**Visit note: probe assembly shop, gluing line**

They assemble slim temperature probes, 6 mm across and 60 mm long, with a ring of glue round each one near its tip. It is done by hand today, and the rings vary. They want a benchtop glue dispensing machine with two heads, each with its own holder that turns the work, so that one seated operator can load one side while the other runs. We expect to sell 300 machines a year.

Each side must:
- reach 180 mm across, 250 mm deep and 80 mm high with the needle, moving at 500 mm/s on the level;
- put the ring in the same place within 0.1 mm from piece to piece;
- turn work of up to 0.5 kg at 100 rpm, leaning 40 to 65 degrees from upright toward the operator; the angle is reset by hand when the product changes;
- for later jobs, carry a 10 kg fixture in place of the turning unit, and 5 kg on the head.

What it meets on site:
- 30 cc syringe barrels, 25.4 mm outside, with Luer lock; air at 6 bar in 6 mm tube; 230 V through a C14 inlet, 700 W at most.
- A bench bay 1,100 mm wide and 900 mm deep, with a shelf 900 mm above the bench. Leads and hoses must fit in it too.
- A lift trolley that takes 80 kg.
- Glue drips on whatever is under the needle. It must not stop the machine from moving.
- One emergency stop must halt both sides, and neither may restart by itself. A loaded head must not sink when the power fails.

On our side: works cost of 3,000 euro at most. We machine and assemble aluminium automation. Our tumbler takes nothing longer than 300 mm, and the two fitters have no time to square each frame by gauge.

**Design reasoning**

**What the axes must carry**

1. *Load cases.* I estimate a head at 5.1 kg, so 10.1 kg with its load; 5 m/s² asks 51 N. A table with a 10 kg fixture stays under 13.2 kg; 4 m/s² asks 53 N. The vertical slide with 5 kg is about 6.1 kg: 60 N of weight, and 6.1 x (9.81 + 3) = 78 N to lift it at 3 m/s².

**Bringing the work out to the operator**

2. *Fixed gantry, moving tables.* The heads move across (X) and up and down (Z), and each table moves front to back (Y). If the heads also moved in Y, the operator would load under a needle and the Y drive would carry the beam. Here the table brings the probe's tip about 250 mm in front of the needle.

3. *One frame for both stations.* Two single machines would fit the bay, but need a second base, beam and pair of posts. Cost decides for one gantry. Tool plates are 108 wide and each head travels 200, from 66 to 266 off centre. That leaves 24 between the heads at their inner ends and needs 2 x (266 + 54) = 640, so the posts stand 650 apart. A centre stop keeps the carriages apart.

**Six straight axes, one drive**

4. *Belts, not screws.* At 500 mm/s a screw of 10 mm lead turns at 3,000 rpm, where a stepper has little torque left. A 20-tooth pulley of 3 mm pitch moves 60 mm a turn: 600 rpm at 600 mm/s.

5. *Open-loop steppers.* Servos with encoders would strain the cost aim. A 1.2 N m motor on the pulley's 9.55 mm radius holds 125 N; with 60% left at speed it gives 75 N, against 51 and 53 N. Z has 1.9 N m: 119 N at 320 mm/s, against 78 N.

6. *One set of drive parts.* All six axes use the same pulley, idler, tensioner, jack block and belt clamp. The belt is set to 38 N a run. On Z the load hangs from the short run to the motor, so lifting takes at most 78 x 180 / 540 = 26 N off the other run; a balance spring helps by 5 N or more. On X and Y a loaded start at 4 m/s² away from a nearby motor would take up to 53 x 903 / 960 = 50 N off the short run, which would then go loose. The controller's ramps on X and Y are therefore set to 2.5 m/s²: 13.2 x 2.5 x 903 / 960 = 31 N, under the 38 N. An axis still reaches 500 mm/s within 50 mm. That the run stays taut is to be tested.

7. *Guides.* Both X carriages share two size 12 rails, 51 apart. Each table has two more. Z has one size 15 rail, which leaves room for the belt beside it. A 5 kg load at the syringe's axis, 59 in front of the blocks, puts 49 x 59 / 48 = 60 N on each of two blocks 48 apart.

**Keeping glue off the guides**

8. *Fixed covers, with the slider reaching round them.* Bellows would take length from every stroke. On Y, a 120 wide cover lies over rails and belt, and the table's legs pass 1 mm outside its edges. On X and Z, two fins of the slider pass above and below, or beside, a front cover. The chain beside each table lies open under the needle's path, where drips could stick its links. A fixed roof stands over it there, open toward the table, with 3 of room for the chain's bracket. The needle doesn't move in Y, so 80 of roof is enough.

**Turning a slim probe at an angle**

9. *Tilt the work, not the needle.* A tilting needle would put a joint under the 5 kg head load. The spindle plate swings on two pins from 33 to 75 degrees, and an M5 screw locks it in a curved slot 45 from the pivot. The tilting unit weighs about 2 kg with its work, at most 80 mm from the pivot: 1.6 N m, or 35 N at the slot. A screw tightened to 3 kN holds 450 N at a friction of 0.15.

10. *Direct spindle.* A short 0.55 N m stepper turns it through a slit coupling and leaves 0.37 N m at 120 rpm. Work of 0.5 kg lying 20 mm off its axis asks 0.10 N m. The spindle runs in a 6201 and a 6001 bearing, 23 apart, preloaded by a wave washer. An acetal nest grips the probe with two O-rings, so that it goes in and out by hand.

**Squaring the gantry without gauges**

11. *Dowels in a hole and a slot.* Each post locates on two dowels in the base and two in the beam. One of each pair sits in a reamed hole, the other in a slot that points at it, so their spacing may vary. Heads and risers locate the same way.

12. *Beam.* It is 98 high and 95 deep. Its two 4.5 mm walls alone give I = 2 x 4.5 x 95 x 46.75² = 1.87 million mm⁴. With 200 N at mid-span it sags under 0.01 mm.

**Leads, air and a safe stop**

13. *Leads.* Those for X and Z climb inside the posts. Z leads and syringe hoses go on through drag chains above the beam; spindle leads use a chain beside each table. Regulator, gauge and valve sit in a box outside each post, within the operator's reach.

14. *Stop.* Either button drops two force-guided relays in series in each station. That cuts the drivers and closes the Z brakes. Each brake holds 2 N m / 9.55 mm = 209 N against 60 N. Only a reset button pulls the relays in again.

**Making, at 300 a year**

- *Extruded 6063-T6, sawn and milled:* front profile, sides, posts, beam, covers, sliders, Z housings, hoods, Y beds. One slider die serves X and Z; one cover die serves the beam and both heads. This saves tooling cost.
- *Milled or sawn 6061-T6:* tables, saddles, tilt unit, tool plates, syringe holders, small drive parts. Casting dies would not pay at this volume.
- *Laser-cut sheet and plate, bent where needed:* steel floor, rear panel and air boxes; aluminium deck, chain tray, chain roofs and beam rear cover.
- *Turned:* stainless spindles and chucks, steel idler pins, acetal nests.
- *Edges:* pieces over 300 long don't fit the tumbler, so the open cut edges of deck, panels, chain tray and posts' feet are milled 0.3 x 45 degrees. The heads' covers are 301 long, 1 too long for the tumbler, so their ends get the same.
- *Bought:* motors, rails, belts, bearings, chains, electronics, pneumatics, syringes, pendant.

**Assembly and service**

1. Fit cross members, feet and electrics to the floor, and wire them.
2. Add sides and front profile.
3. Build both Y axes on the deck and screw it down. On each axis, clamp the belt before the slider goes on.
4. Mount tables and spindle units with their chains, and screw each chain's roof to the deck.
5. Bolt on the left post, push in the beam with its carriages, close with the right post, then fit the beam's covers.
6. Hang each Z housing, with motor and belt, on its carriage; then fit its rail, slider, hood and cover. Add chains, air boxes and hoses.
7. Plug in the leads from the rear and close the rear panel.

For service, the rear panel comes off and the plugs behind it are pulled; then the floor comes off downward past the feet, on loops in its other leads.

**Check against the brief**

- Loading one side while the other runs: missed. Separate tables and start buttons allow it, but there is no guard, so that risk is still to be assessed. Each station needs a screen round it, with a front door that stays locked until the axes stand and keeps the drivers off while open. Its room, its cost, what holds the table while a probe is pushed in, and the homing after each load have to be worked out.
- Needle field: met, 200 x 300 x 100 against 180 x 250 x 80. It works 114 to 214 above the table, so low fixtures need a block under them.
- Level speed: rated 600 mm/s; to be tested loaded.
- 0.1 mm: to be tested. A microstep is 60 / 6,400 = 0.009 mm, but belt stretch, the beam's twist under an overhung head and the scatter of the homing after each load add to it.
- 100 rpm and 0.5 kg: the motor's torque suffices at 120 rpm. The O-rings' grip is to be tested; heavy work that lies off the axis may slip in them and need a nest of its own.
- 40 to 65 degrees: met, 33 to 75. The needle reaches the probe's tip throughout.
- 10 kg and 5 kg: the motors' force suffices at the accelerations above; on X and Y the belts allow less, so the controller keeps to 2.5 m/s² there, and their slack is to be tested.
- Barrel, air and mains connections: met. The clamp is bored 25.6 for the 25.4 barrel, and its seat takes Luer lock collars up to 11.5; the air ports are push-in for 6 mm tube, and the inlet is a C14.
- 700 W: met. Each station draws at most 9.1 A at 24 V, 437 W for both, or about 515 W from the mains at 85% efficiency.
- Bay, 1,100 wide, 900 deep and 900 high: met without the screens. 866 over the air boxes and about 945 with the pendant's lead; about 770 deep with leads, which leaves the mains plug 200 behind the rear panel; hoses under 790 high.
- 80 kg: met by estimate without the screens, 66 kg. These may add 14 kg at most, which is still to be checked.
- Drips: covers stop what falls on guides and belts from above, and roofs what falls on the tables' chains; there are no seals, so glue that runs round their edges is to be tested. Glue can also run down the tilted spindle plate, under the chuck and into the nose bearing, which must be specified with seals.
- Stop and restart: the relay circuit is laid out for it; to be tested, with the run-on. I estimate 78 mm from 600 mm/s with 13.2 kg, the most for a table with its fixture.
- Sinking head: met, 209 N against 60 N.
- Our shop: no piece over 300 is tumbled, and dowels square the gantry without gauges. The second rail of each pair on X and Y must still be set from the first.
- 3,000 euro: not costed; that has to be done before release, with the screens included. Steppers, the common drive, shared dies and the single gantry serve it.

Still open: without encoders, a lost step goes unseen until the next homing, so how often an axis must home during a run has to be worked out. No interlock keeps a needle off the spindle unit; the taught program must, until the controller gets a barred zone round that unit. The left air hose clears its chain's loop by only 8 mm and needs a clip to hold it there.

The model that follows doesn't have the screens with their doors yet, and they hold up its release.

design.py (build123d, millimetres) builds the pieces and their assembly, and ends with product, the parts list, where each made piece names the folder of its shop programs. Part 1 of 5:

FILE: design.py
"""Dual-head rotary glue dispensing robot: two stations of X, Y, Z and a tilted spindle R under one gantry.

The machine's origin lies on the bench under the middle of the front panel. Each belt axis has a frame of its own:
the origin on the motor's flange, x toward the idler, z along the motor's shaft. All six share one drive and one stack of heights.
"""
import math
from collections import defaultdict

from build123d import *


SIDES = (-1, 1)  # left and right station

# Base
BASE_HALF, BASE_LOW, DECK_TOP, BASE_REAR = 325, 20, 130, 570
DECK_T, DECK_HALF, DECK_FRONT, DECK_PLAY = 8, 303, 50, 0.2
DECK_LOW = DECK_TOP - DECK_T
LEDGE_W, LEDGE_T = 12, 5  # ledges that carry the deck
FRONT_WALL, FRONT_CAP_T = 3, 2
STRIP_TOP, NOSE_OUT, NOSE_LOW, NOSE_R, SLOPE, SLOPE_END = 60, 10, 77, 8, 30, 40
FRONT_PORTS = [(5, 25), (-4, 88), (44, 122)]
BUTTON_Y, BUTTON_XS, STOP_X = 15, (115, 165, 265), 215
BUTTON_D, STOP_D, PANEL_PLAY = 19, 16, 0.2
ROCKER_X, SOCKET_X, STRIP_MID = 230, 46, 42
ROCKER_CUT, SOCKET_CUT, SOCKET_SCREWS = (28.5, 22), (19.5, 11), 25  # DE-9 socket, IEC 60807
SIDE_T, SLOT_ZS, SIDE_PORT_ZS = 15, (36, 106), (51, 91)
SLOT_OPEN, SLOT_LIP, SLOT_W, SLOT_DEEP = 8.2, 3, 16, 11  # T-slot 8 for slot nuts
TOP_SLOT_X = 311.5
CROSS_YS, CROSS_W, CROSS_H = (70, 498), 30, 25
FOOT_X, FOOT_D, FOOT_PLAY = 270, 40, 2
FLOOR_T, FLOOR_HALF, FLOOR_FRONT, FLOOR_RIM, FLOOR_RIM_YS = 2, 305, 20.5, 14, (90, 478)
FLOOR_TOP = BASE_LOW + FLOOR_T
SHEET = 1.5  # panels, plug rails and air boxes; the inner bend radius of all sheet is its thickness
EDGE_BREAK = 0.3  # on cut edges that a hand meets
FAN_X, FAN_Z, FAN_SIZE, FAN_T, FAN_HOLES = 80, 72, 60, 25, 50
INLET_Z, INLET_CUT, INLET_DEEP = 72, (27.5, 32), 46  # IEC 60320 C14 with its filter
VALVE_SOCKET_AT, GROMMET_HOLE = (290, 95), 10
FILTER_AT = (235, 105)

# Electrics, on the floor of the base. Plugs and fuses lie behind the rear panel; the floor comes off downward past the feet.
SUPPLY_AT, SUPPLY_SIZE = (240, 325), (115, 215, 30)
DRIVER_XS, DRIVER_Y, DRIVER_SIZE = {"r": 35, "y": 75, "z": 115, "x": 155}, 385, (34, 118, 66)
CONTROL_AT, CONTROL_SIZE = (100, 215), (150, 100, 26)
BOARD_AT, BOARD_SIZE, BOARD_T, BOARD_HOLES, BOARD_LIFT = (240, 165), (100, 70), 1.6, (92, 62), 8
BOARD_PLUGS = {"supply": (-30, 27), "drivers": (32, 27), "brake": (-36, -27), "valve": (-24, -27), "controller": (-6, -27), "fan": (7, -27), "stop": (17, -27), "reset": (30, -27)}
PLUG_RAIL_AT, PLUG_RAIL_SIZE, PLUG_RAIL_FOOT = (255, 450), (84, 82), 20
RAIL_SOCKET_XS, RAIL_SOCKET_Z, FUSE_AT, FUSE_D = {"r": -26, "z": 0, "x": 26}, 44, (13, 0, 68), 12
PLUG_CUTS, SOCKET_RIM, SOCKET_DEEP, PLUG_NOSE, PLUG_OUT = {10: (22, 12), 2: (12, 12)}, 1.5, 18, 8, 15  # latching connectors of 3 mm pitch, by their poles
BOOT_Y, BOOT_WALL = (508, 545), 1.5  # over the inlet's tabs
LUG_T, LUG_END = 0.8, (0, 16, 2.5)
STANDOFF_D, CLINCH_D = 4.2, 4.2  # holes for M3 clinch standoffs and nuts

# Belt drive of X, Y and Z: HTD 3M belt, 15 wide, on 20 teeth, 60 mm a turn, set to 38 N a run
BELT_PITCH, TEETH, BELT_Z, BELT_BACK, BELT_LAND, BELT_TOOTH = 3, 20, (12, 27), 0.8, 0.38, 1.15
PITCH_R = TEETH * BELT_PITCH / (2 * math.pi)
PULLEY_Z, PULLEY_RIM_D, PULLEY_RIM_T, HUB_D, HUB_Z = (11.5, 27.5), 23, 1.2, 16, 3.6  # the hub is set on a 2 mm gauge over the motor's pilot
SPAN = {"X": 270, "Y": 450, "Z": 240}  # motor to idler: belts of 600, 960 and 540
MOTOR_SIZE, MOTOR_HOLES, MOTOR_PILOT, MOTOR_SHAFT, MOTOR_REACH, MOTOR_FLANGE = 56.4, 47.14, 38.1, 8, 21, 5  # NEMA 23
AXIS_MOTOR_L, Z_MOTOR_L, BRAKE_L, R_MOTOR_L, SHAFT_FLAT = 56, 76, 35, 41, 0.5
PILOT_BORE, LEAD_IN = 38.15, 0.5
WEB_T = 8  # the wall between motor and belt
TENSIONER_X, TENSIONER_HALF, TENSIONER_T, TENSION_TRAVEL = (-35, 9), 21, 10, (-7, 2)  # backed off, the belt goes over the flanges
TENSION_SLOT_AT, TENSION_TAP_XS = (-8, 15), (-29, -18)  # X and Z are locked from the motor's side, Y from above the deck
TENSION_MID, TENSION_RUN = sum(TENSION_TRAVEL) / 2, TENSION_TRAVEL[1] - TENSION_TRAVEL[0]
JACK_X, JACK_HALF = (-52, -42), 15
PIN_STUB, PIN_COLLAR, PIN_D, IDLER_BEARING_ZS = 6, 6.8, 5, (10.5, 20.5)
SMALL_BEARING, SPINDLE_BEARING, NOSE_BEARING = (5, 6.9, 7.2, 11, 5), (12, 17.1, 17.7, 28, 8), (12, 18.4, 19, 32, 10)  # 685, 6001, 6201: bore, rings, outside, width
JAW_L, JAW_W, BACKER_T, JAW_GROOVE, BELT_SQUEEZE = 18, 15, 4, (2, 1.3), 0.15
TOOTH_FACE, CLAMP_FACE = PITCH_R - BELT_LAND, PITCH_R + BELT_BACK - BELT_SQUEEZE
TOWER_W, CLAMP_SCREW_Z, CLAMP_WINDOW_Y, CLAMP_WINDOW, CLAMP_WINDOW_R = 6, 32, 11, (22, 15), 2.5
SENSOR_Y, SENSOR_WINDOW, SENSOR_WINDOW_R, SENSOR_PLUG = 38, (15.4, 12.4), 4.2, (2.5, -15)
FLAG_T, FLAG_L, FLAG_FOOT, FLAG_TIP = 1, 16, 27, 11.5

# Rails: width, height, hole pitch, height over the block, gap under it, block width, length, hole pitches, thread depth
RAILS = {12: (12, 8, 25, 13, 3, 27, 34.7, (15, 20), 3.5), 15: (15, 10, 40, 16, 4, 32, 42.1, (20, 25), 4)}
BLOCK_TOP, RAIL_Y, BLOCK_X, RAIL_SINK, SEAT_STOCK, SHOULDER_W = 26, 25.5, 28, 4.5, 1, 1.5
Z_RAIL_Y, Z_BLOCK_X, Z_BELT_Y = -16, 24, 13
RAIL_RUN = {"X": (12, -312.5, 26), "Y": (12, 7, 17), "Z": (15, 30, 6)}  # size, first hole, holes
RAIL_END = 7.5

# End stops: buffers in the sliders' ends meet solid stops 4 beyond the stroke
BUFFER_D, BUFFER_L, BUFFER_DISC, BUFFER_STUD, OVERTRAVEL = 10, 10, 1, 6, 4
STOP_L, STOP_W, CENTRE_STOP_T, CENTRE_STOP_HALF, CENTRE_STOP_BAR = 22, 12, 14, (15, 32), 22

# Channel, cover and slider profiles, shared by the beam and the Z housings
CHANNEL_HALF, CHANNEL_WALL, LIP_Z = 49, 4.5, 37
CHANNEL_IN = CHANNEL_HALF - CHANNEL_WALL
COVER_HALF, COVER_FLAT, COVER_T, COVER_EDGE, COVER_SCREW_Y = 39.5, 31, 4, 2.6, 15
SLIDER_T, SLIDER_PLAY, WING_Z, WING_HALF, WING_SCREW_Y = 9.5, 1, (41, 50), 54, 47
SLIDER_TOP, FACE_STOCK = BLOCK_TOP + SLIDER_T, 0.5
BELT_WAY_W, BELT_WAY_TOP = 25, 29.5  # under each slider, for belt and pulleys

# Gantry
POST_W, POST_Y, POST_TOP, POST_CAP_T, POST_R = 30, (450, 545), 583, 3, 4
POST_IN_T, POST_WALL, POST_FRONT_T, POST_WEBS, POST_WEB_T = 6, 3, 4.5, (493, 517), 6
POST_BOLT_YS, POST_RIB = (470, 531), (6, 18)  # a rib in the outer wall takes the air box's screws
POST_DOWEL_Z = 121
POST_GROOVE, POST_GROOVE_R = (2, 1), 0.4  # two grooves along the outer face, with rounded lips and roots
DUCT_Y, DUCT_ZS = 505, (71, 559)  # cable way from the base through the post into the beam
SIDE_WINDOW, POST_WINDOWS, EDGING_T = (18, 29), ((14, 26), (16, 40)), 1
BEAM_Z = 535
BEAM_Y = POST_Y[0] + LIP_Z
BEAM_BACK = BEAM_Y - POST_Y[1]
BEAM_PORTS, BEAM_BOSS_T, BEAM_REAR_BOSS, BEAM_DOWEL_AT = [(38, 5), (41, -48)], 10, 25, (42, -38)
BEAM_COVER_HALF, BEAM_COVER_SCREW_X, COVER_CROWN, COVER_STEP = 351, 346, 9, 2
X_MOTOR_X, X_CARRIAGE_L, X_STROKE = 295, 90, (66, 266)
HEAD_X = {-1: -166, 1: 151}
BEAM_SOCKET_AT = (45, 520)

# Cable chains
CHAIN_R, CHAIN_H, CHAIN_W, CHAIN_WALL, CHAIN_LINK, CHAIN_END, CHAIN_END_T = 38, 20, 21, 1.5, 20, 22, 3
CHAIN_HOLES = (6, 16)  # from the chain's end
X_CHAIN_Y, X_CHAIN_FIXED, X_CHAIN_HEAD, X_CHAIN_RUNS, X_CHAIN_NOSE = 575, 13, 18, 340, 12
TRAY_HALF, TRAY_Y, TRAY_T, TRAY_RIM, TRAY_SLOT = 322, (518, 591), 2, 12, (22, 20)  # carries the X chains behind the Z motors
Y_CHAIN_X, Y_CHAIN_FIXED, Y_CHAIN_TABLE, Y_CHAIN_RUNS = -86, 470, 26, 388
DECK_SLOT_Y, DECK_SLOT = 495, (20, 34)
ROOF_L, ROOF_T, ROOF_YS, ROOF_FOOT, ROOF_GAP = 80, 2, (-104, -73), 20, 5  # over the chain beside each table

# Z unit
Z_MOTOR_Z, Z_ENDS, Z_CAP_T, Z_PORT_Y = 648, (-30, 255), 8, 27
Z_STROKE, Z_SLIDER_L, Z_FLAG_X = (80, 180), 122, -38
Z_AT = {-1: 117, 1: 126}
HOOD_END, HOOD_BACK, HOOD_WALL, HOOD_PORT = 57, -123, 3, (42, -116)
HOOD_SLOT_X, HOOD_SLOT = 36, (14, 70)
SHELF_L, SHELF_LEGS, SHELF_T = 24, (30, 20), 3
SPRING_Y, SPRING_Z, SPRING_TOP_X, SPRING_SLIDER_X = -38.3, 17, {-1: -25, 1: -16}, 54
SPRING_D, SPRING_WIRE, SPRING_COILS, SPRING_FREE, ANCHOR_D = 10, 1.1, 100, 127, 5  # 5 to 25 N on a slide of 11 N
HOOK_OUT = (ANCHOR_D + SPRING_WIRE) / 2  # each hook lies round its anchor
SPRING_L = Z_AT[-1] + SPRING_SLIDER_X - SPRING_TOP_X[-1] + 2 * HOOK_OUT
PLATE_X, PLATE_T, PLATE_R, PLATE_PITCH = (-67, 134), 8, 3, 35.5
PLATE_TOP = WING_Z[1] + PLATE_T
HOLDER_X, HOLDER_TAPER, HOLDER_HALF, HOLDER_TIP, HOLDER_T, HOLDER_HOLES = (57, 151), 103, 27.5, 11, 6, (75, 90, 105, 120)
HOLDER_TOP = PLATE_TOP + HOLDER_T
BARREL_D, BARREL_BORE, BARREL_L, LUER_D, BARREL_PLAY = 25.4, 22.6, 118.5, 10, 0.2  # 30 cc barrel with Luer lock, ISO 80369-7
BARREL_Z, BARREL_X, NEEDLE_X = HOLDER_TOP + 21, 38, 174
CLAMP_X, CLAMP_HALF, SEAT_X, SEAT_HALF = (59, 68), 19, (143, 151), 11
SEAT_BORE = 11.7  # takes Luer lock collars up to 11.5
HOSE_CLIP_AT = (38, -22)

# Y module
STATION_X, Y_MOTOR_Y, Y_ENDS, Y_CAP_T = 155, 540, (-25, 485), 5
BED_HALF, BED_H, BED_WALL, BED_FLOOR, BED_SIDE_H = 60, 32, 3, 2, 16
BED_COVER_T, BEAD = 3, (8, 6.6)
BED_EDGE_Y, BED_DOWEL_XS, BED_SLOT_L = 52.5, (40, 420), 8
BED_PORT, COVER_PORT = (44, 17), (55.5, DECK_T + BED_H - BEAD[1] / 2)
Y_STROKE, Y_AT = (57, 357), {-1: 210, 1: 198}
SADDLE_L, SADDLE_T, SADDLE_MIDDLE, LEG_W, LEG_H = 90, 6, 50, 10, 12
TABLE_L, TABLE_HALF, TABLE_T = 120, 71, 14
MOTOR_WELL_Y, MOTOR_WELL, MOTOR_WELL_DEEP = 97, (68, 30), 8  # lets the spindle's motor swing down
LEG_Y, LEG_Z = TABLE_HALF - LEG_W / 2, BLOCK_TOP + SADDLE_T
TABLE_TOP = LEG_Z + LEG_H + TABLE_T

# Rotary unit, from the middle of the table's upper front edge
RISER_HALF, RISER_Y, RISER_H, EAR_TOP, EAR_PLAY = 59, (2, 22), 65, 88, 0.2
PIVOT, PIVOT_L, PIVOT_BORE = (11, 76), 16, 6.05
TILT, TILT_RANGE = 45, (33, 75)  # of the spindle plate
TILT_PLATE_HALF, TILT_PLATE_Y, TILT_PLATE_T, PIVOT_Y = 39, (-60, 29), 12, -52
LOCK_R, QUADRANT_RIM, QUADRANT_T, QUADRANT_FOOT, QUADRANT_FOOT_Z = 45, 8, 4, 16, (46, 73)
BRACKET_T, BRACKET_Y, BRACKET_LOW, BRACKET_OUT = 3, (2, 26), 15, -99
SPIGOT_D, HOUSING_SIZE, HOUSING_END, HOUSING_NECK, HOUSING_ROOM, HOUSING_R = 38.1, 57, -79, 24, 28, 4
SPINDLE_FRONT, SPACER_L, SPINDLE_COLLAR, SPINDLE_STEP, SPINDLE_END = -3.4, 14, 17, -41, -49
NOSE_SEAT, NOSE_FLOAT = SPINDLE_FRONT - NOSE_BEARING[4], 0.1
SPINDLE_REAR = NOSE_SEAT - SPACER_L - SPINDLE_BEARING[4]
THREAD_END = SPINDLE_REAR + 2
CIRCLIP_D, CIRCLIP_T, CIRCLIP_GROOVE = 33.7, 1.2, 1.3  # DIN 472 for a 32 bore
CIRCLIP_TOP = SPINDLE_FRONT + CIRCLIP_T
WAVE_D, WAVE_BORE, WAVE_T, WAVE_H = 27.6, 23, 0.3, 1.4  # preloads the bearings with 40 N
LOCKNUT_D, LOCKNUT_H = 22, 4  # DIN 981 KM1
COUPLING_D, COUPLING_Z, COUPLING_HUB, COUPLING_SCREW_ZS = 19, (-66, SPINDLE_STEP), 8, (-45, -62)  # each shaft ends with its hub
NOSE_Z, NOSE_D, NOSE_FLAT, SLIP = (5, 21), 12, 5, 0.02
R_FLAG_R, R_FLAG_W, R_FLAG_TURN, FLAT_TURN = 30, 7, -27, {-1: 270, 1: 180}
CHUCK_Z, CHUCK_STEP, CHUCK_D, CHUCK_NECK, CHUCK_RING_Z, CHUCK_SCREW_Z = (6, 33), 19, 36, 33, 24, 13
NEST_Z, NEST_D, WORK_D, WORK_Z = (22, 48), 15, 6, (30, 90)
NEST_STEM, NEST_BORE, NEST_VENT = NOSE_D + 0.06, WORK_D + 0.03, 2
NEST_NECK, NEST_NECK_Z = 11.5, (WORK_Z[0] - 1.5, CHUCK_Z[1])  # frees the stem round the bore, so that the press fit doesn't close it
GRIP_RING, GRIP_GROOVE, GRIP_ZS = (5.5, 1.5), (8.5, 2), (35, 44)  # two O-rings 5.5 x 1.5 grip the work
DOWEL_D, DOWEL_SEAT, DOWEL_L = 6, 5.98, 14  # a dowel or pivot pin, and the hole that it is pressed into
DOWEL_SLOT = (DOWEL_D + 2, DOWEL_D + 0.03)  # for the second dowel of a pair in a post, a Z housing or a riser

# Air boxes
BOX_X, BOX_Y, BOX_Z, LID_RIM = (358, 433), (450, 520), (402, 585), 14
BOX_MID = sum(BOX_X) / 2
ADJUSTER_Z, GAUGE_Z, REGULATOR_Z = 555, 508, 455.5
ADJUSTER_D, GAUGE_D, REGULATOR_D, BULKHEAD_D = 10, 40, 30, 12
OUTLET_AT, TEE_AT, BOX_GROMMET_AT = (375, 464), (392, 478), (392, 503)
TEE_WAY = (-1, 1, 0)
VALVE_AT, VALVE_T, EJECTOR_L = (501, 520), 22, 42
BOX_SPACER = ((455, 495), (410, 545))
GAUGE_PORT_UP, GAUGE_LOOP_Y = 13, 513  # the gauge's tube is a loop behind both units

# Pendant and its holder
PENDANT_AT, PENDANT_LEAN, PENDANT_ROLL, PENDANT_T = (-376, 212, 40), 14, 10.5, 28
PENDANT_ROWS = [(0, 31), (94, 31), (132, 47), (208, 47)]  # along it, half its width
PENDANT_CROWN, PENDANT_PINS, PENDANT_FACE, PENDANT_SEAM = 219, (42, 74), PENDANT_T - 0.8, 18
HANGER_T, HANGER_S, HANGER_OUT, HANGER_BOLT_YS = 3, (30, 88), 62, (255, 280)

# Threads, ISO 261; clearance holes, ISO 273. Set screws, the spindle's locknut and the screws of all that moves go in with threadlocker.
PITCH = {3: 0.5, 4: 0.7, 5: 0.8, 6: 1, 8: 1.25}
CLEAR = {3: 3.4, 4: 4.5, 5: 5.5, 6: 6.6, 8: 9}
COUNTERBORE = {3: 6.2, 4: 8, 5: 9.5, 6: 11, 8: 14}
WASHERS = {3: (3.2, 7, 0.5), 4: (4.3, 9, 0.8), 5: (5.3, 10, 1)}  # ISO 7089
HEADS = {"Cap": "ISO4762", "Button": "ISO7380", "Sunk": "ISO10642", "Set": "ISO4026"}
UP, DOWN, LEFT, RIGHT, FRONT, BACK = (0, 0, 1), (0, 0, -1), (-1, 0, 0), (1, 0, 0), (0, -1, 0), (0, 1, 0)
ON_BASE, CUT = (Align.CENTER, Align.CENTER, Align.MIN), Mode.SUBTRACT


def frame(origin, x, z):
    return Plane(origin=origin, x_dir=x, z_dir=z).location


def facing(origin, z):
    return Plane(origin=origin, z_dir=z).location


def both(size):
    return (-size, size)


def corners(dx, dy, z=0, x=0, y=0):
    return [(x + i * dx / 2, y + j * dy / 2, z) for i in SIDES for j in SIDES]


def polar(r, angle, about=(0, 0)):
    return (about[0] + r * math.cos(math.radians(angle)), about[1] + r * math.sin(math.radians(angle)))


def block(x, y, z, mode=Mode.ADD):
    """A block between these limits, in the part being built."""
    with Locations((sum(x) / 2, sum(y) / 2, sum(z) / 2)):
        Box(abs(x[1] - x[0]), abs(y[1] - y[0]), abs(z[1] - z[0]), mode=mode)


def rod(d, z, mode=Mode.ADD):
    """A cylinder between these heights, in the part being built."""
    with Locations((0, 0, min(z))):
        Cylinder(d / 2, abs(z[1] - z[0]), align=ON_BASE, mode=mode)


def patch(u, v, mode=Mode.ADD):
    """A rectangle between these limits, in the sketch being drawn."""
    with Locations((sum(u) / 2, sum(v) / 2)):
        Rectangle(abs(u[1] - u[0]), abs(v[1] - v[0]), mode=mode)


def outline(*points, mode=Mode.ADD):
    """A polygon through these points, in the sketch being drawn."""
    area = sum(a[0] * b[1] - a[1] * b[0] for a, b in zip(points, points[1:] + points[:1]))
    Polygon(*(points if area > 0 else points[::-1]), align=None, mode=mode)


def nearest(sketch, *points):
    return [sketch.vertices().sort_by_distance((*p, 0))[0] for p in points]


def half_section(*points):
    """The (diameter, z) outline of a round piece, to revolve about z."""
    with BuildSketch(Plane.XZ) as half:
        outline(*[(d / 2, z) for d, z in points])
    return half.sketch


def window(plane, at, size, r=None):
    """A rounded window; without r its ends are round."""
    with BuildSketch(plane) as shape:
        with Locations(*at):
            if r:
                RectangleRounded(*size, r)
            else:
                SlotOverall(max(size), min(size), rotation=90 * (size[1] > size[0]))
    return shape.sketch


def along_x(section, x):
    """Extrudes a (y, z) section between two values of x."""
    extrude(Plane.YZ.offset(x[0]) * section, amount=x[1] - x[0], dir=RIGHT)


def fold(start, end, out, up, t, height):
    """A flange bent up square from the sheet's edge start-end, on the sheet's outer face; height is over that face."""
    with BuildSketch(Plane(origin=start, x_dir=out, z_dir=Vector(out).cross(Vector(up)))) as bend:
        with Locations((0, 2 * t)):
            Circle(2 * t)
            Circle(t, mode=CUT)
        patch((0, 2 * t), (0, 2 * t), Mode.INTERSECT)
        patch((t, 2 * t), (2 * t, height))
    run = Vector(end) - Vector(start)
    extrude(bend.sketch, amount=run.length, dir=run.normalized())


def pilot_bore(z):
    """The bore for a motor's or a housing's pilot, with its lead-in at z[0]."""
    step = math.copysign(LEAD_IN, z[1] - z[0])
    rod(PILOT_BORE, z, CUT)
    with Locations(facing((0, 0, z[0]), (0, 0, step))):
        Cone(PILOT_BORE / 2 + LEAD_IN, PILOT_BORE / 2, LEAD_IN, align=ON_BASE, mode=CUT)


def dowel_seats(places):
    """Blind holes that dowels are pressed into, half their length and 0.5 more."""
    with Locations(*places):
        rod(DOWEL_SEAT, (-0.5, DOWEL_L / 2), CUT)


def dowel_hole_and_slot(places, deep):
    """For the free halves of two dowels: a reamed hole locates the piece, and a slot that points at it only clocks it."""
    first, apart = Plane(places[0]).offset(DOWEL_L / 2), places[1].position - places[0].position
    seat = Plane(first.origin, x_dir=apart, z_dir=first.z_dir)
    with BuildSketch(seat) as pair:
        Circle(DOWEL_D / 2)
        with Locations((apart.length, 0)):
            SlotOverall(*DOWEL_SLOT)
    extrude(pair.sketch, amount=deep, mode=CUT)
    chamfer(edges(Select.LAST).group_by(Axis(seat.origin, seat.z_dir))[0], EDGE_BREAK)


def socket_cuts(places, poles):
    """Cut-outs in a panel for snap-in sockets."""
    for place in places:
        extrude(window(Plane(place), [(0, 0)], PLUG_CUTS[poles], 1), amount=-SHEET, mode=CUT)


class Screws:
    """A pattern of like screws: heads on `seats`, shanks along `way`, `grip` to where the thread begins.

    The pieces that they join cut their holes from it, and the assembly takes the screws' places from it.
    """

    def __init__(self, head, d, length, grip, way, seats, washer=False):
        self.head, self.d, self.length, self.grip, self.washer = head, d, length, grip, washer
        self.spots = [(Vector(seat), Vector(way)) for seat in seats]
        self.name = f"Clinch stud M{d}x{length}" if head == "Stud" else f"{head} screw M{d}x{length}"

    def moved(self, spots):
        twin = Screws(self.head, self.d, self.length, self.grip, DOWN, [], self.washer)
        twin.spots = spots
        return twin

    def at(self, *frames):
        return self.moved([((f * Pos(seat)).position, (f * Pos(seat + way)).position - (f * Pos(seat)).position) for f in frames for seat, way in self.spots])

    def on(self, side):
        """The pattern as drawn for the right, or mirrored for the left."""
        return self.moved([(Vector(side * p.X, p.Y, p.Z), Vector(side * w.X, w.Y, w.Z)) for p, w in self.spots])

    def twice(self):
        return self.moved(self.on(-1).spots + self.spots)

    @property
    def places(self):
        return [facing(seat, -way) for seat, way in self.spots]

    @property
    def nuts(self):
        return [facing(seat + way * self.grip, way) for seat, way in self.spots]

    def clear(self, sink=0):
        """Clearance holes, counterbored `sink` deep, or countersunk for sunk heads."""
        with Locations(*self.places):
            rod(CLEAR[self.d], (-self.grip, 0), CUT)
            if sink:
                rod(COUNTERBORE[self.d], (0, sink), CUT)
            if self.head == "Sunk":
                rim, bore = 1.12 * self.d, CLEAR[self.d] / 2
                Cone(bore, rim, rim - bore, align=(Align.CENTER, Align.CENTER, Align.MAX), mode=CUT)

    def clinch(self, d, start, sheet):
        """Holes for clinch studs or nuts, in the sheet that begins `start` under the heads."""
        with Locations(*self.places):
            rod(d, (-start - sheet, -start), CUT)

    def tap(self, through=0):
        """Tapped holes through a wall of that thickness, or blind: 1.5 pitches past the tip, and drilled 2 pitches deeper."""
        pitch = PITCH[self.d]
        deep = through or math.ceil(2 * (self.length - self.grip + 1.5 * pitch)) / 2
        with Locations(*self.places):
            rod(self.d, (-self.grip - deep, -self.grip), CUT)
            if not through:
                rod(self.d - pitch, (-self.grip - deep - 2 * pitch, -self.grip - deep), CUT)


# Where the parts of the machine stand
SLOPE_UP = Vector(0, -math.sin(math.radians(SLOPE)), math.cos(math.radians(SLOPE)))
BEAM = frame((0, BEAM_Y, BEAM_Z), RIGHT, FRONT)
X_DRIVE = {s: frame((s * X_MOTOR_X, BEAM_Y, BEAM_Z), (-s, 0, 0), FRONT) for s in SIDES}
X_AT = {s: X_MOTOR_X - abs(HEAD_X[s]) for s in SIDES}
Y_DRIVE = {s: frame((s * STATION_X, Y_MOTOR_Y, DECK_LOW), FRONT, UP) for s in SIDES}
HEAD = {s: frame((HEAD_X[s], BEAM_Y - WING_Z[1], Z_MOTOR_Z), DOWN, FRONT) for s in SIDES}
Z_DRIVE = Pos(0, Z_BELT_Y, 0)
CARRIAGE_IN_HEAD = HEAD[-1].inverse() * X_DRIVE[-1] * Pos(X_AT[-1], 0, 0)
HOSE_CLIP = frame((Z_ENDS[0] - Z_CAP_T, *HOSE_CLIP_AT), DOWN, LEFT)
UNIT_ON_SADDLE = frame((TABLE_L / 2, 0, TABLE_TOP), BACK, UP)
UNIT = {s: Y_DRIVE[s] * Pos(Y_AT[s], 0, 0) * UNIT_ON_SADDLE for s in SIDES}
TILTED = Pos(0, *PIVOT) * Rot(TILT, 0, 0) * Pos(0, -PIVOT_Y, TILT_PLATE_T / 2)
LEANING = Pos(PENDANT_AT) * Rot(90 - PENDANT_LEAN, 0, 0)
PENDANT = LEANING * Rot(0, 0, -PENDANT_ROLL)
HOME_X = {"X": X_MOTOR_X - X_STROKE[1], "Y": Y_STROKE[0], "Z": Z_STROKE[0] + Z_FLAG_X}
BEAM_TOP = BEAM_Z + CHANNEL_HALF
TRAY_TOP = BEAM_TOP + TRAY_T
SHELF_TOP = TRAY_TOP + 2 * CHAIN_R
BRACKET_TOP = DECK_TOP + 2 * CHAIN_R + CHAIN_H + BRACKET_T - DECK_LOW - TABLE_TOP
ROOF_X = [Y_MOTOR_Y - HEAD[1].position.Y + BARREL_Z + u for u in both(ROOF_L / 2)]  # under the needles, which don't move in Y
ROOF_TOP = BRACKET_TOP + TABLE_TOP + ROOF_GAP + ROOF_T
SLIDER_L = {"X": X_CARRIAGE_L, "Y": SADDLE_L, "Z": Z_SLIDER_L}
STOP_GAP = {axis: length / 2 + BUFFER_L + OVERTRAVEL + STOP_L / 2 for axis, length in SLIDER_L.items()}
STOP_XS = {"X": (), "Y": (Y_STROKE[0] - STOP_GAP["Y"], Y_STROKE[1] + STOP_GAP["Y"]), "Z": (Z_STROKE[0] - STOP_GAP["Z"],)}  # posts, centre stop and bottom cap are the other stops
PLUG_RAIL = {s: Pos(s * PLUG_RAIL_AT[0], PLUG_RAIL_AT[1], FLOOR_TOP) for s in SIDES}
RAIL_SOCKETS = {(s, axis): PLUG_RAIL[s] * frame((s * x, 0, RAIL_SOCKET_Z), LEFT, BACK) for s in SIDES for axis, x in RAIL_SOCKET_XS.items()}
FUSES = {s: PLUG_RAIL[s] * facing(FUSE_AT, BACK) for s in SIDES}
BEAM_SOCKETS = {s: frame((s * BEAM_SOCKET_AT[0], POST_Y[1] + SHEET, BEAM_SOCKET_AT[1]), LEFT, BACK) for s in SIDES}
VALVE_SOCKETS = {s: frame((s * VALVE_SOCKET_AT[0], BASE_REAR + SHEET, VALVE_SOCKET_AT[1]), LEFT, BACK) for s in SIDES}
INLET = frame((0, BASE_REAR + SHEET, INLET_Z), LEFT, BACK)
# Dowels, from their pressed ends: two from each side and two from each end of the beam into a post, two from the deck into each Y bed
SIDE_DOWELS = {s: [facing((s * (BASE_HALF - DOWEL_L / 2), y, POST_DOWEL_Z), (s, 0, 0)) for y in POST_BOLT_YS] for s in SIDES}
BEAM_DOWELS = {s: [facing((s * (BASE_HALF - DOWEL_L / 2), BEAM_Y - BEAM_DOWEL_AT[1], BEAM_Z + z), (s, 0, 0)) for z in both(BEAM_DOWEL_AT[0])] for s in SIDES}
BED_DOWELS = [Pos(x, -BED_EDGE_Y, 0) for x in BED_DOWEL_XS]


def slope_z(y):
    return DECK_TOP - (SLOPE_END - y) * math.tan(math.radians(SLOPE))


def on_slope(x):
    return frame((x, BUTTON_Y, slope_z(BUTTON_Y)), RIGHT, SLOPE_UP)


def rail_holes(axis):
    size, first, count = RAIL_RUN[axis]
    return [first + k * RAILS[size][2] for k in range(count)]


def seat_z(axis):
    return BLOCK_TOP - RAILS[RAIL_RUN[axis][0]][3]


def rail_ys(axis):
    return (Z_RAIL_Y,) if axis == "Z" else both(RAIL_Y)


def stop_places(axis):
    return [Pos(x, y, 0) for x in STOP_XS[axis] for y in rail_ys(axis)]


def stop_screws(axis):
    seat = SLIDER_TOP - 7
    return Screws("Cap", 4, {"Y": 20, "Z": 25}[axis], seat - seat_z(axis), DOWN, [(x, 0, seat) for x in both(5)])


def buffer_studs(axis):
    return Screws("Set", 4, BUFFER_STUD, 0, LEFT, [(SLIDER_L[axis] / 2, y, BLOCK_TOP + SLIDER_T / 2) for y in rail_ys(axis)]).twice()


def rail_screws(axis):
    grip = RAILS[RAIL_RUN[axis][0]][1] - RAIL_SINK
    return Screws("Cap", 3, round(grip + 4.5), grip, DOWN, [(x, y, seat_z(axis) + grip) for y in rail_ys(axis) for x in rail_holes(axis)])


def block_spots(axis):
    return [(x, y) for x in both(Z_BLOCK_X if axis == "Z" else BLOCK_X) for y in rail_ys(axis)]


def block_screws(axis):
    pattern = RAILS[RAIL_RUN[axis][0]][7]
    return Screws("Cap", 3, 8, 5, DOWN, [p for x, y in block_spots(axis) for p in corners(*pattern, BLOCK_TOP + 5, x, y)])


# Screws of the base, drawn for the right side where there are two
CROSS_SCREWS = Screws("Cap", 6, 16, SIDE_T - SLOT_DEEP, LEFT, [(BASE_HALF - SLOT_DEEP, y, SLOT_ZS[0]) for y in CROSS_YS])
CROSS_FLOOR_SCREWS = Screws("Button", 4, 10, FLOOR_T, UP, [(x, 0, -FLOOR_T) for x in both(120)])
CROSS_PLACES = [Pos(0, y, FLOOR_TOP) for y in CROSS_YS]
FRONT_FLOOR_SCREWS = Screws("Button", 4, 6, FLOOR_T, UP, [(x, 31, BASE_LOW) for x in (-290, 0, 290)])
FRONT_CAP_SCREWS = Screws("Button", 3, 8, FRONT_CAP_T, LEFT, [(BASE_HALF, y, z) for y, z in FRONT_PORTS])
DECK_SIDE_SCREWS = Screws("Sunk", 4, 12, DECK_T, DOWN, [(DECK_HALF - 7, y, DECK_TOP) for y in (100, 310, 520)])
DECK_FRONT_SCREWS = Screws("Sunk", 4, 12, DECK_T, DOWN, [(x, DECK_FRONT + 7, DECK_TOP) for x in (-275, 0, 275)])
REAR_SCREWS = Screws("Button", 4, 10, SHEET, FRONT, [(BASE_HALF - SIDE_T / 2, BASE_REAR + SHEET, z) for z in SIDE_PORT_ZS])
REAR_DECK_SCREWS = Screws("Button", 3, 8, SHEET, FRONT, [(x, BASE_REAR + SHEET, DECK_TOP - DECK_T / 2) for x in (45, 240)])
SOCKET_JACKS = Screws("Set", 3, 4, 1, BACK, [(SOCKET_X + x, -1, STRIP_MID) for x in both(SOCKET_SCREWS / 2)])
FAN_SCREWS = Screws("Button", 4, 35, SHEET + FAN_T, FRONT, [(x, BASE_REAR + SHEET, z) for x, z, _ in corners(FAN_HOLES, FAN_HOLES, 0, FAN_X, FAN_Z)])
FILTER_SCREWS = Screws("Button", 4, 6, SHEET, BACK, [(FILTER_AT[0] + x, BASE_REAR, FILTER_AT[1]) for x in both(12)])
SUPPLY_SCREWS = Screws("Button", 4, 5, FLOOR_T, UP, corners(50, 150, BASE_LOW, *SUPPLY_AT))
DRIVER_STUDS = Screws("Stud", 3, 10, FLOOR_T + 3, UP, [(x, DRIVER_Y + y, BASE_LOW) for x in DRIVER_XS.values() for y in both(55)])
CONTROL_STUDS = Screws("Stud", 3, 10, FLOOR_T + 3, UP, corners(CONTROL_SIZE[0] - 8, CONTROL_SIZE[1] - 20, BASE_LOW, *CONTROL_AT))
PLUG_RAIL_STUDS = Screws("Stud", 3, 10, FLOOR_T + SHEET, UP, [(x, 12, -FLOOR_T) for x in both(32)])
BOARD_SCREWS = Screws("Button", 3, 6, BOARD_T, DOWN, corners(*BOARD_HOLES, BASE_LOW + BOARD_LIFT + BOARD_T, *BOARD_AT))
Y_CHAIN_SCREWS = Screws("Button", 3, 10, CHAIN_END_T, DOWN, [(Y_MOTOR_Y - Y_CHAIN_FIXED + x, Y_CHAIN_X, DECK_T + CHAIN_END_T) for x in CHAIN_HOLES])
CHAIN_ROOF_SCREWS = Screws("Button", 4, 10, ROOF_T, DOWN, [(sum(ROOF_X) / 2 + u, ROOF_YS[0] - 10, DECK_T + ROOF_T) for u in both(28)])
HANGER_BOLTS = Screws("Button", 5, 10, HANGER_T, RIGHT, [(-BASE_HALF - HANGER_T, y, SLOT_ZS[1]) for y in HANGER_BOLT_YS])

# Earth: a stud on the floor for the inlet and for each panel, with the way that its lug points, and each panel's screw
EARTH_POINTS = {"inlet": ((-5, 439), BACK), "rear": ((-30, 528), BACK), "front": ((-12, 125), FRONT), "deck": ((12, 125), FRONT)}
EARTH_STUDS = Screws("Stud", 4, 10, FLOOR_T + LUG_T, UP, [(*at, BASE_LOW) for at, _ in EARTH_POINTS.values()])
BONDS = {"rear": Screws("Button", 4, 10, SHEET + LUG_T, FRONT, [(-30, BASE_REAR + SHEET, 100)]),
         "front": Screws("Button", 4, 5, LUG_T, UP, [(-12, DECK_FRONT + LEDGE_W / 2, DECK_LOW - LEDGE_T - LUG_T)]),
         "deck": Screws("Button", 4, 6, LUG_T, UP, [(112, 95, DECK_LOW - LUG_T)])}
FLOOR_LUGS = {name: frame((*at, FLOOR_TOP), Vector(way).cross(Vector(UP)), UP) for name, (at, way) in EARTH_POINTS.items()}
PANEL_LUGS = {name: frame(BONDS[name].spots[0][0] + BONDS[name].spots[0][1] * under, x, z)
              for name, under, x, z in (("rear", SHEET, LEFT, FRONT), ("front", LUG_T, LEFT, DOWN), ("deck", LUG_T, FRONT, DOWN))}

# Screws of the gantry and the air boxes
POST_BOLTS = Screws("Cap", 8, 16, POST_IN_T, LEFT, [(BASE_HALF + POST_IN_T, y, z) for y in POST_BOLT_YS for z in SLOT_ZS])
BEAM_BOLTS = Screws("Cap", 5, 16, POST_IN_T, LEFT, [(BASE_HALF + POST_IN_T, BEAM_Y - z, BEAM_Z + s * y) for y, z in BEAM_PORTS for s in SIDES])
POST_CAP_SCREWS = Screws("Sunk", 3, 10, POST_CAP_T, DOWN, [(BASE_HALF + POST_W / 2, y, POST_TOP + POST_CAP_T) for y in POST_WEBS])
BEAM_COVER_SCREWS = Screws("Button", 3, 8, COVER_T, BACK, [(BEAM_COVER_SCREW_X, POST_Y[0] - COVER_T, BEAM_Z + z) for z in both(COVER_SCREW_Y)])
BEAM_REAR_SCREWS = Screws("Button", 3, 6, SHEET, UP, [(x, y, BEAM_BACK - SHEET) for x in (-290, 0, 290) for y in both(BEAM_PORTS[1][0])])
TRAY_SCREWS = Screws("Button", 3, 6, TRAY_T, DOWN, [(x, TRAY_Y[0] + 8, TRAY_TOP) for x in (95, 280)]).twice()
X_CHAIN_SCREWS = Screws("Button", 3, 10, CHAIN_END_T + TRAY_T, DOWN, [(X_CHAIN_FIXED + x, X_CHAIN_Y, TRAY_TOP + CHAIN_END_T) for x in CHAIN_HOLES])
CENTRE_STOP_SCREWS = Screws("Cap", 5, 30, 22, DOWN, [(0, y, WEB_T + 22) for y in both(8)])
BOX_GAP = BOX_X[0] - BASE_HALF - POST_W
BOX_SCREWS = Screws("Button", 4, 12, SHEET + BOX_GAP, LEFT, [(BOX_X[0] + SHEET, POST_BOLT_YS[0], z) for z in (420, 535)])
LID_SCREWS = [Screws("Button", 3, 6, 2 * SHEET, way, [(BOX_X[1] - 9, y, z) for y in (465, 505)]) for way, z in zip((UP, DOWN), BOX_Z)]
VALVE_SCREWS = Screws("Cap", 3, 25, VALVE_T + SHEET, LEFT, [(BOX_X[0] + SHEET + VALVE_T, VALVE_AT[0], VALVE_AT[1] + z) for z in both(17.5)])

# Screws of a belt axis, in its own frame or that of its slider
MOTOR_SCREWS = Screws("Cap", 4, 12, MOTOR_FLANGE, UP, corners(MOTOR_HOLES, MOTOR_HOLES, -MOTOR_FLANGE))
TENSION_SCREWS = Screws("Cap", 4, 16, TENSIONER_T + WASHERS[4][2], UP, [(TENSION_SLOT_AT[0], y, -TENSIONER_T - WASHERS[4][2]) for y in both(TENSION_SLOT_AT[1])], washer=True)
Y_TENSION_SCREWS = Screws("Cap", 4, 16, DECK_T + WASHERS[4][2], DOWN, [(x, 0, DECK_T + WASHERS[4][2]) for x in TENSION_TAP_XS], washer=True)
JACK_BLOCK_SCREWS = Screws("Cap", 4, 16, TENSIONER_T, UP, [(sum(JACK_X) / 2, y, -TENSIONER_T) for y in both(9.5)])
JACK_SCREW = Screws("Cap", 4, 20, JACK_X[0] - TENSIONER_X[0] + 20, RIGHT, [(TENSIONER_X[0] - 20, 0, -TENSIONER_T / 2)])
IDLER_SCREW = Screws("Button", 3, 6, WASHERS[3][2], DOWN, [(0, 0, IDLER_BEARING_ZS[1] + SMALL_BEARING[4] + WASHERS[3][2])], washer=True)
SENSOR_SCREWS = Screws("Cap", 3, 6, 2, UP, [(x, SENSOR_Y - 6, -2) for x in both(9.5)])
JAW_SCREWS = Screws("Sunk", 3, 12, SLIDER_TOP - BELT_WAY_TOP, DOWN, [(x, -1, SLIDER_TOP) for x in both(5)])
BACKER_SCREWS = Screws("Button", 3, 10, BACKER_T, FRONT, [(x, CLAMP_FACE + BACKER_T, CLAMP_SCREW_Z) for x in both(4.5)])
FLAG_SCREWS = Screws("Button", 3, 6, FLAG_T, UP, [(x, FLAG_FOOT + 4, BLOCK_TOP - FLAG_T) for x in both(4)])

# Screws of a head
HEAD_SCREWS = Screws("Cap", 5, 10, 3, DOWN, corners(60, 2 * WING_SCREW_Y, WING_Z[1] + 3))
HEAD_DOWELS = [Pos(0, y, WING_Z[1] - DOWEL_L / 2) for y in both(WING_SCREW_Y)]
Z_CAP_SCREWS = [Screws("Cap", 4, 12, 3.5, (-s, 0, 0), [(x + s * 3.5, y, WEB_T / 2) for y in both(Z_PORT_Y)]) for s, x in zip(SIDES, Z_ENDS)]
Z_COVER_SCREWS = [Screws("Button", 3, 8, COVER_T, DOWN, [(x + s * Z_CAP_T / 2, y, LIP_Z + COVER_T) for y in both(COVER_SCREW_Y)]) for s, x in zip(SIDES, Z_ENDS)]
HOOD_SCREWS = Screws("Cap", 4, 12, 3.5, RIGHT, [(Z_ENDS[0] - 3.5, y, HOOD_PORT[1]) for y in both(HOOD_PORT[0])])
HOSE_CLIP_SCREW = Screws("Button", 3, 6, 1.5, RIGHT, [(Z_ENDS[0] - Z_CAP_T - 1.5, *HOSE_CLIP_AT)])
SHELF = {s: Pos(Z_MOTOR_Z - SHELF_TOP, s * (X_CHAIN_HEAD + CHAIN_END / 2), HOOD_BACK) for s in SIDES}
SHELF_SCREWS = Screws("Button", 3, 6, SHELF_T, UP, [(13, y, -SHELF_T) for y in both(5)])
SHELF_CHAIN_SCREWS = Screws("Button", 3, 6, CHAIN_END_T, RIGHT, [(-CHAIN_END_T, y - CHAIN_END / 2, BEAM_Y - WING_Z[1] - HOOD_BACK - X_CHAIN_Y) for y in CHAIN_HOLES])
PLATE_SCREWS = Screws("Cap", 4, 12, 3.8, DOWN, [((k - 1.5) * PLATE_PITCH, y, WING_Z[1] + 3.8) for k in range(4) for y in both(WING_SCREW_Y)])
HOLDER_SCREWS, HOLDER_SPARES = [Screws("Sunk", 4, 12, HOLDER_T, DOWN, [(x, 0, HOLDER_TOP) for x in HOLDER_HOLES[k::2]]) for k in (0, 1)]
CLAMP_SCREWS = Screws("Sunk", 3, 12, HOLDER_T, UP, [(sum(CLAMP_X) / 2, y, PLATE_TOP) for y in both(14)])
SEAT_SCREWS = Screws("Sunk", 3, 12, HOLDER_T, UP, [(sum(SEAT_X) / 2, y, PLATE_TOP) for y in both(5)])
BARREL_SIDE_SCREW = {s: Screws("Cap", 4, 8, 0, (0, -s, 0), [(sum(CLAMP_X) / 2, s * (BARREL_D / 2 + 8), BARREL_Z)]) for s in SIDES}
BARREL_FRONT_SCREW = Screws("Cap", 3, 6, 0, DOWN, [(sum(CLAMP_X) / 2, 0, BARREL_Z + BARREL_D / 2 + 6)])
LUER_SCREW = Screws("Cap", 3, 8, 0, FRONT, [(sum(SEAT_X) / 2, LUER_D / 2 + 8, BARREL_Z)])

# Screws of a Y module and its rotary unit
BED_SCREWS = Screws("Button", 4, 10, BED_WALL, DOWN, [(x, y, DECK_T + BED_WALL) for x in (10, 230, 450) for y in both(BED_EDGE_Y)])
Y_CAP_PLACES = [Pos(Y_ENDS[1], 0, 0), Pos(Y_ENDS[0], 0, 0) * Rot(0, 0, 180)]
Y_CAP_LOW_SCREWS = Screws("Button", 4, 12, Y_CAP_T, LEFT, [(Y_CAP_T, y, BED_PORT[1]) for y in both(BED_PORT[0])])
Y_CAP_TOP_SCREWS = Screws("Button", 3, 12, Y_CAP_T, LEFT, [(Y_CAP_T, y, COVER_PORT[1]) for y in both(COVER_PORT[0])])
TABLE_SCREWS = Screws("Cap", 4, 25, 19.5, DOWN, corners(70, 2 * LEG_Y, LEG_Z + 19.5))
RISER_SCREWS = Screws("Cap", 5, 20, 8.5, UP, [(x, sum(RISER_Y) / 2, -8.5) for x in (-45, 0, 45)])
RISER_DOWELS = [Pos(x, sum(RISER_Y) / 2, -DOWEL_L / 2) for x in both(25)]
RISER_DOWEL_DEEP = DOWEL_L / 2 + 1
EAR_SCREWS = Screws("Cap", 4, 25, 18, DOWN, [(6 - RISER_HALF, sum(RISER_Y) / 2 + y, RISER_H + 18) for y in both(5)])
QUADRANT_SCREWS = Screws("Cap", 4, 25, 16, BACK, [(49, RISER_Y[1] - 16, z) for z in (53, 66)])
BRACKET_SCREWS = Screws("Button", 4, 10, BRACKET_T, RIGHT, [(-RISER_HALF - BRACKET_T, sum(RISER_Y) / 2, z) for z in (22, 33)])
BRACKET_CHAIN_SCREWS = Screws("Button", 3, 12, BRACKET_T + CHAIN_END_T, DOWN, [(Y_CHAIN_X, Y_CHAIN_TABLE - y, BRACKET_TOP) for y in CHAIN_HOLES])
LOCK_SCREW = Screws("Cap", 5, 16, QUADRANT_T + WASHERS[5][2], LEFT, [(TILT_PLATE_HALF + QUADRANT_T + WASHERS[5][2], PIVOT_Y + LOCK_R, -TILT_PLATE_T / 2)], washer=True)
PIVOT_PINS = [facing((s * (TILT_PLATE_HALF - 9), PIVOT_Y, -TILT_PLATE_T / 2), (s, 0, 0)) for s in SIDES]
R_MOTOR_SCREWS = Screws("Cap", 4, 80, MOTOR_FLANGE - HOUSING_END - TILT_PLATE_T, UP, corners(MOTOR_HOLES, MOTOR_HOLES, HOUSING_END - MOTOR_FLANGE))
R_SENSOR_SCREWS = Screws("Cap", 3, 8, 3, DOWN, [(-34, y, 3) for y in both(9.5)])
COUPLING_SCREWS = [Screws("Set", 4, 5, 0, LEFT, [(MOTOR_SHAFT / 2 - SHAFT_FLAT + 5, 0, z)]) for z in COUPLING_SCREW_ZS]
CHUCK_SCREW = Screws("Set", 4, 10, 0, LEFT, [(NOSE_FLAT + 10, 0, CHUCK_SCREW_Z)])

# ---------------------------------------------------------------- Base

def front_section(hollow=True):
    """Front profile: upright strip, overhanging nose and the control face; solid, it is the end caps' outline."""
    nose = [(0, STRIP_TOP), (-NOSE_OUT, NOSE_LOW), (-NOSE_OUT, slope_z(-NOSE_OUT)), (SLOPE_END, DECK_TOP)]
    with BuildSketch() as section:
        outline((0, BASE_LOW), *nose, (DECK_FRONT, DECK_TOP), (DECK_FRONT, BASE_LOW))
        fillet(nearest(section, *nose), NOSE_R)
        if hollow:
            offset(section.face(), -FRONT_WALL, mode=CUT)
            patch((FLOOR_FRONT - 0.5, DECK_FRONT), (BASE_LOW, FLOOR_TOP + 4), CUT)
            patch((DECK_FRONT - 2 * FRONT_WALL, DECK_FRONT), (BASE_LOW, DECK_LOW - LEDGE_T), CUT)
            patch((FLOOR_FRONT - 4, FLOOR_FRONT + 19), (FLOOR_TOP, FLOOR_TOP + 4))  # ledge for the floor
            patch((DECK_FRONT - 6, DECK_FRONT + LEDGE_W), (DECK_LOW - LEDGE_T, DECK_LOW))
            patch((DECK_FRONT - 6, DECK_FRONT), (DECK_LOW, DECK_TOP - 1))
            with Locations(*FRONT_PORTS):
                Circle(4)
    return section.sketch


def ledge_reliefs():
    """The ledge gives way to the base's sides."""
    return window(Plane.XY.offset(DECK_LOW), [(s * (DECK_HALF - LEDGE_W + 16), DECK_FRONT + 9) for s in SIDES], (44, 18), 4.5)


def make_front_profile():
    half = BASE_HALF - FRONT_CAP_T
    with BuildPart() as front:
        along_x(front_section(), both(half))
        extrude(ledge_reliefs(), amount=-LEDGE_T, mode=CUT)
        for xs, d in ((BUTTON_XS, BUTTON_D), ((STOP_X,), STOP_D)):
            with Locations(*[on_slope(s * x) for s in SIDES for x in xs]):
                rod(d + PANEL_PLAY, (-FRONT_WALL, 0), CUT)
        for x, size in ((ROCKER_X, ROCKER_CUT), (SOCKET_X, SOCKET_CUT)):
            extrude(window(Plane.XZ, [(s * x, STRIP_MID) for s in SIDES], size, 1.6), amount=-FRONT_WALL, mode=CUT)
        SOCKET_JACKS.twice().tap(FRONT_WALL)
        FRONT_CAP_SCREWS.twice().tap()
        FRONT_FLOOR_SCREWS.tap(4)
        DECK_FRONT_SCREWS.tap(LEDGE_T)
        BONDS["front"].tap(LEDGE_T)
    return front.part


def make_front_cap():
    with BuildPart() as cap:
        along_x(front_section(hollow=False), (0, FRONT_CAP_T))
        FRONT_CAP_SCREWS.at(Pos(FRONT_CAP_T - BASE_HALF, 0, 0)).clear()
    return cap.part


def side_section():
    """Base side as (x, z): two T-slots outside, a small one on top, a ledge for the deck and two screw ports."""
    inner, ledge = BASE_HALF - SIDE_T, DECK_LOW - LEDGE_T
    with BuildSketch() as section:
        outline((BASE_HALF, BASE_LOW), (BASE_HALF, DECK_TOP), (DECK_HALF, DECK_TOP), (DECK_HALF, DECK_LOW), (DECK_HALF - LEDGE_W, DECK_LOW),
                (DECK_HALF - LEDGE_W, ledge), (inner, ledge), (inner, BASE_LOW))
        fillet(nearest(section, (BASE_HALF, DECK_TOP), (BASE_HALF, BASE_LOW), (inner, ledge)), 1.5)
        with Locations(*[(BASE_HALF, z) for z in SLOT_ZS]):
            patch((-SLOT_LIP, 0), both(SLOT_OPEN / 2), CUT)
            patch((-SLOT_DEEP, -SLOT_LIP), both(SLOT_W / 2), CUT)
        with Locations((TOP_SLOT_X, DECK_TOP)):
            patch(both(2.5), (-2.5, 0), CUT)
            patch(both(5), (-7, -2.5), CUT)
        with Locations((BASE_HALF - SIDE_T / 2, sum(SLOT_ZS) / 2)):
            RectangleRounded(SIDE_T - 7, SIDE_PORT_ZS[1] - SIDE_PORT_ZS[0] - 10, 1.5, mode=CUT)
        with Locations(*[(BASE_HALF - SIDE_T / 2, z) for z in SIDE_PORT_ZS]):
            Circle((4 - PITCH[4]) / 2, mode=CUT)
    return section.sketch


def side_window(side):
    return window(Plane.YZ.offset(side * BASE_HALF), [(DUCT_Y, DUCT_ZS[0])], SIDE_WINDOW)


def base_side(side):
    with BuildPart() as part:
        extrude(Plane.XZ.offset(-DECK_FRONT) * side_section(), amount=BASE_REAR - DECK_FRONT, dir=BACK)
        extrude(side_window(1), amount=-SIDE_T, mode=CUT)
        CROSS_SCREWS.clear(SLOT_DEEP)
        DECK_SIDE_SCREWS.tap(LEDGE_T)
        REAR_SCREWS.tap()
        dowel_seats(SIDE_DOWELS[1])
        if side < 0:
            mirror(about=Plane.YZ, mode=Mode.REPLACE)
    return part.part


def make_right_side():
    return base_side(1)


def make_left_side():
    return base_side(-1)


def make_cross_member():
    with BuildPart() as member:
        block(both(BASE_HALF - SIDE_T), both(CROSS_W / 2), (0, CROSS_H))
        CROSS_SCREWS.moved(CROSS_SCREWS.spots[:1]).twice().at(CROSS_PLACES[0].inverse()).tap()
        CROSS_FLOOR_SCREWS.tap()
        with Locations(*[(x, 0) for x in both(FOOT_X)]):
            rod(8, (0, CROSS_H), CUT)
    return member.part


def make_floor():
    with BuildPart() as floor:
        block(both(FLOOR_HALF), (FLOOR_FRONT, BASE_REAR - 0.5), (BASE_LOW, FLOOR_TOP))
        for s in SIDES:
            fold(*[(s * FLOOR_HALF, y, BASE_LOW) for y in FLOOR_RIM_YS], (s, 0, 0), UP, FLOOR_T, FLOOR_RIM)
        vents = [(s * x, 120) for s in SIDES for x in range(30, 171, 14)]
        extrude(window(Plane.XY.offset(BASE_LOW), vents, (5, 50)), amount=FLOOR_T, mode=CUT)
        with Locations(*[(x, y, BASE_LOW) for x in both(FOOT_X) for y in CROSS_YS]):
            rod(FOOT_D + 2 * FOOT_PLAY, (0, FLOOR_T), CUT)
        underside = floor.faces().sort_by(Axis.Z)[0].edges()
        bends = [underside.sort_by_distance((x, sum(FLOOR_RIM_YS) / 2, BASE_LOW))[0] for x in both(FLOOR_HALF)]
        chamfer(underside - bends, EDGE_BREAK)
        BOARD_SCREWS.twice().clinch(STANDOFF_D, BOARD_T + BOARD_LIFT - FLOOR_T, FLOOR_T)
        for studs in (DRIVER_STUDS.twice(), CONTROL_STUDS.twice(), PLUG_RAIL_STUDS.at(*PLUG_RAIL.values()), EARTH_STUDS):
            studs.clinch(studs.d, 0, FLOOR_T)
        for screws in (CROSS_FLOOR_SCREWS.at(*CROSS_PLACES), FRONT_FLOOR_SCREWS, SUPPLY_SCREWS.twice()):
            screws.clear()
    return floor.part


def make_plug_rail():
    """Holds a station's three sockets and its fuse within reach from the rear."""
    half = PLUG_RAIL_SIZE[0] / 2
    with BuildPart() as rail:
        block(both(half), (SHEET, PLUG_RAIL_FOOT), (0, SHEET))
        fold(*[(x, SHEET, 0) for x in both(half)], FRONT, UP, SHEET, PLUG_RAIL_SIZE[1])
        socket_cuts([PLUG_RAIL[1].inverse() * RAIL_SOCKETS[1, axis] for axis in RAIL_SOCKET_XS], 10)
        with Locations(PLUG_RAIL[1].inverse() * FUSES[1]):
            rod(FUSE_D + PANEL_PLAY, (-SHEET, 0), CUT)
        PLUG_RAIL_STUDS.clear()
    return rail.part


def make_rear_panel():
    face = Plane.XZ.offset(-BASE_REAR)
    with BuildPart() as panel:
        with BuildSketch(face):
            with Locations((0, (BASE_LOW + DECK_TOP) / 2)):
                RectangleRounded(2 * BASE_HALF, DECK_TOP - BASE_LOW, 1.5)
            for rise, length in ((0, 54), (8, 52), (16, 42), (24, 22)):  # fan grilles
                with Locations(*[(x, FAN_Z + z) for x in both(FAN_X) for z in {-rise, rise}]):
                    SlotOverall(length, 5, mode=CUT)
        extrude(amount=-SHEET)
        chamfer(panel.faces().filter_by(Axis.Y).edges(), EDGE_BREAK)
        extrude(window(face, [(0, INLET_Z)], INLET_CUT, 1), amount=-SHEET, mode=CUT)
        socket_cuts(VALVE_SOCKETS.values(), 2)
        for screws in (REAR_SCREWS.twice(), REAR_DECK_SCREWS.twice(), FAN_SCREWS.twice(), FILTER_SCREWS, BONDS["rear"]):
            screws.clear()
    return panel.part


def drive_holes(drive, axis, sensor=None, through=WEB_T):
    """What a wall needs for one belt drive: pilot bore and threads for the motor, the idler's slot, its tensioner's fixing and the sensor's window."""
    idler, home = drive * Pos(SPAN[axis], 0, 0), (sensor or drive) * Pos(HOME_X[axis], 0, 0)
    with Locations(drive):
        pilot_bore((0, through))
    extrude(window(Plane(idler), [(TENSION_MID, 0)], (8 + TENSION_RUN, 8)), amount=WEB_T, mode=CUT)
    extrude(window(Plane(home), [(0, SENSOR_Y)], SENSOR_WINDOW, SENSOR_WINDOW_R), amount=through, mode=CUT)
    MOTOR_SCREWS.at(drive).tap(through)
    if axis == "Y":
        low, high = TENSION_TAP_XS
        extrude(window(Plane(idler), [((low + high) / 2 + TENSION_MID, 0)], (high - low + TENSION_RUN + CLEAR[4], CLEAR[4])), amount=DECK_T, mode=CUT)
    else:
        TENSION_SCREWS.at(idler).tap(WEB_T)
    JACK_BLOCK_SCREWS.at(idler).tap(WEB_T)
    SENSOR_SCREWS.at(home).tap()
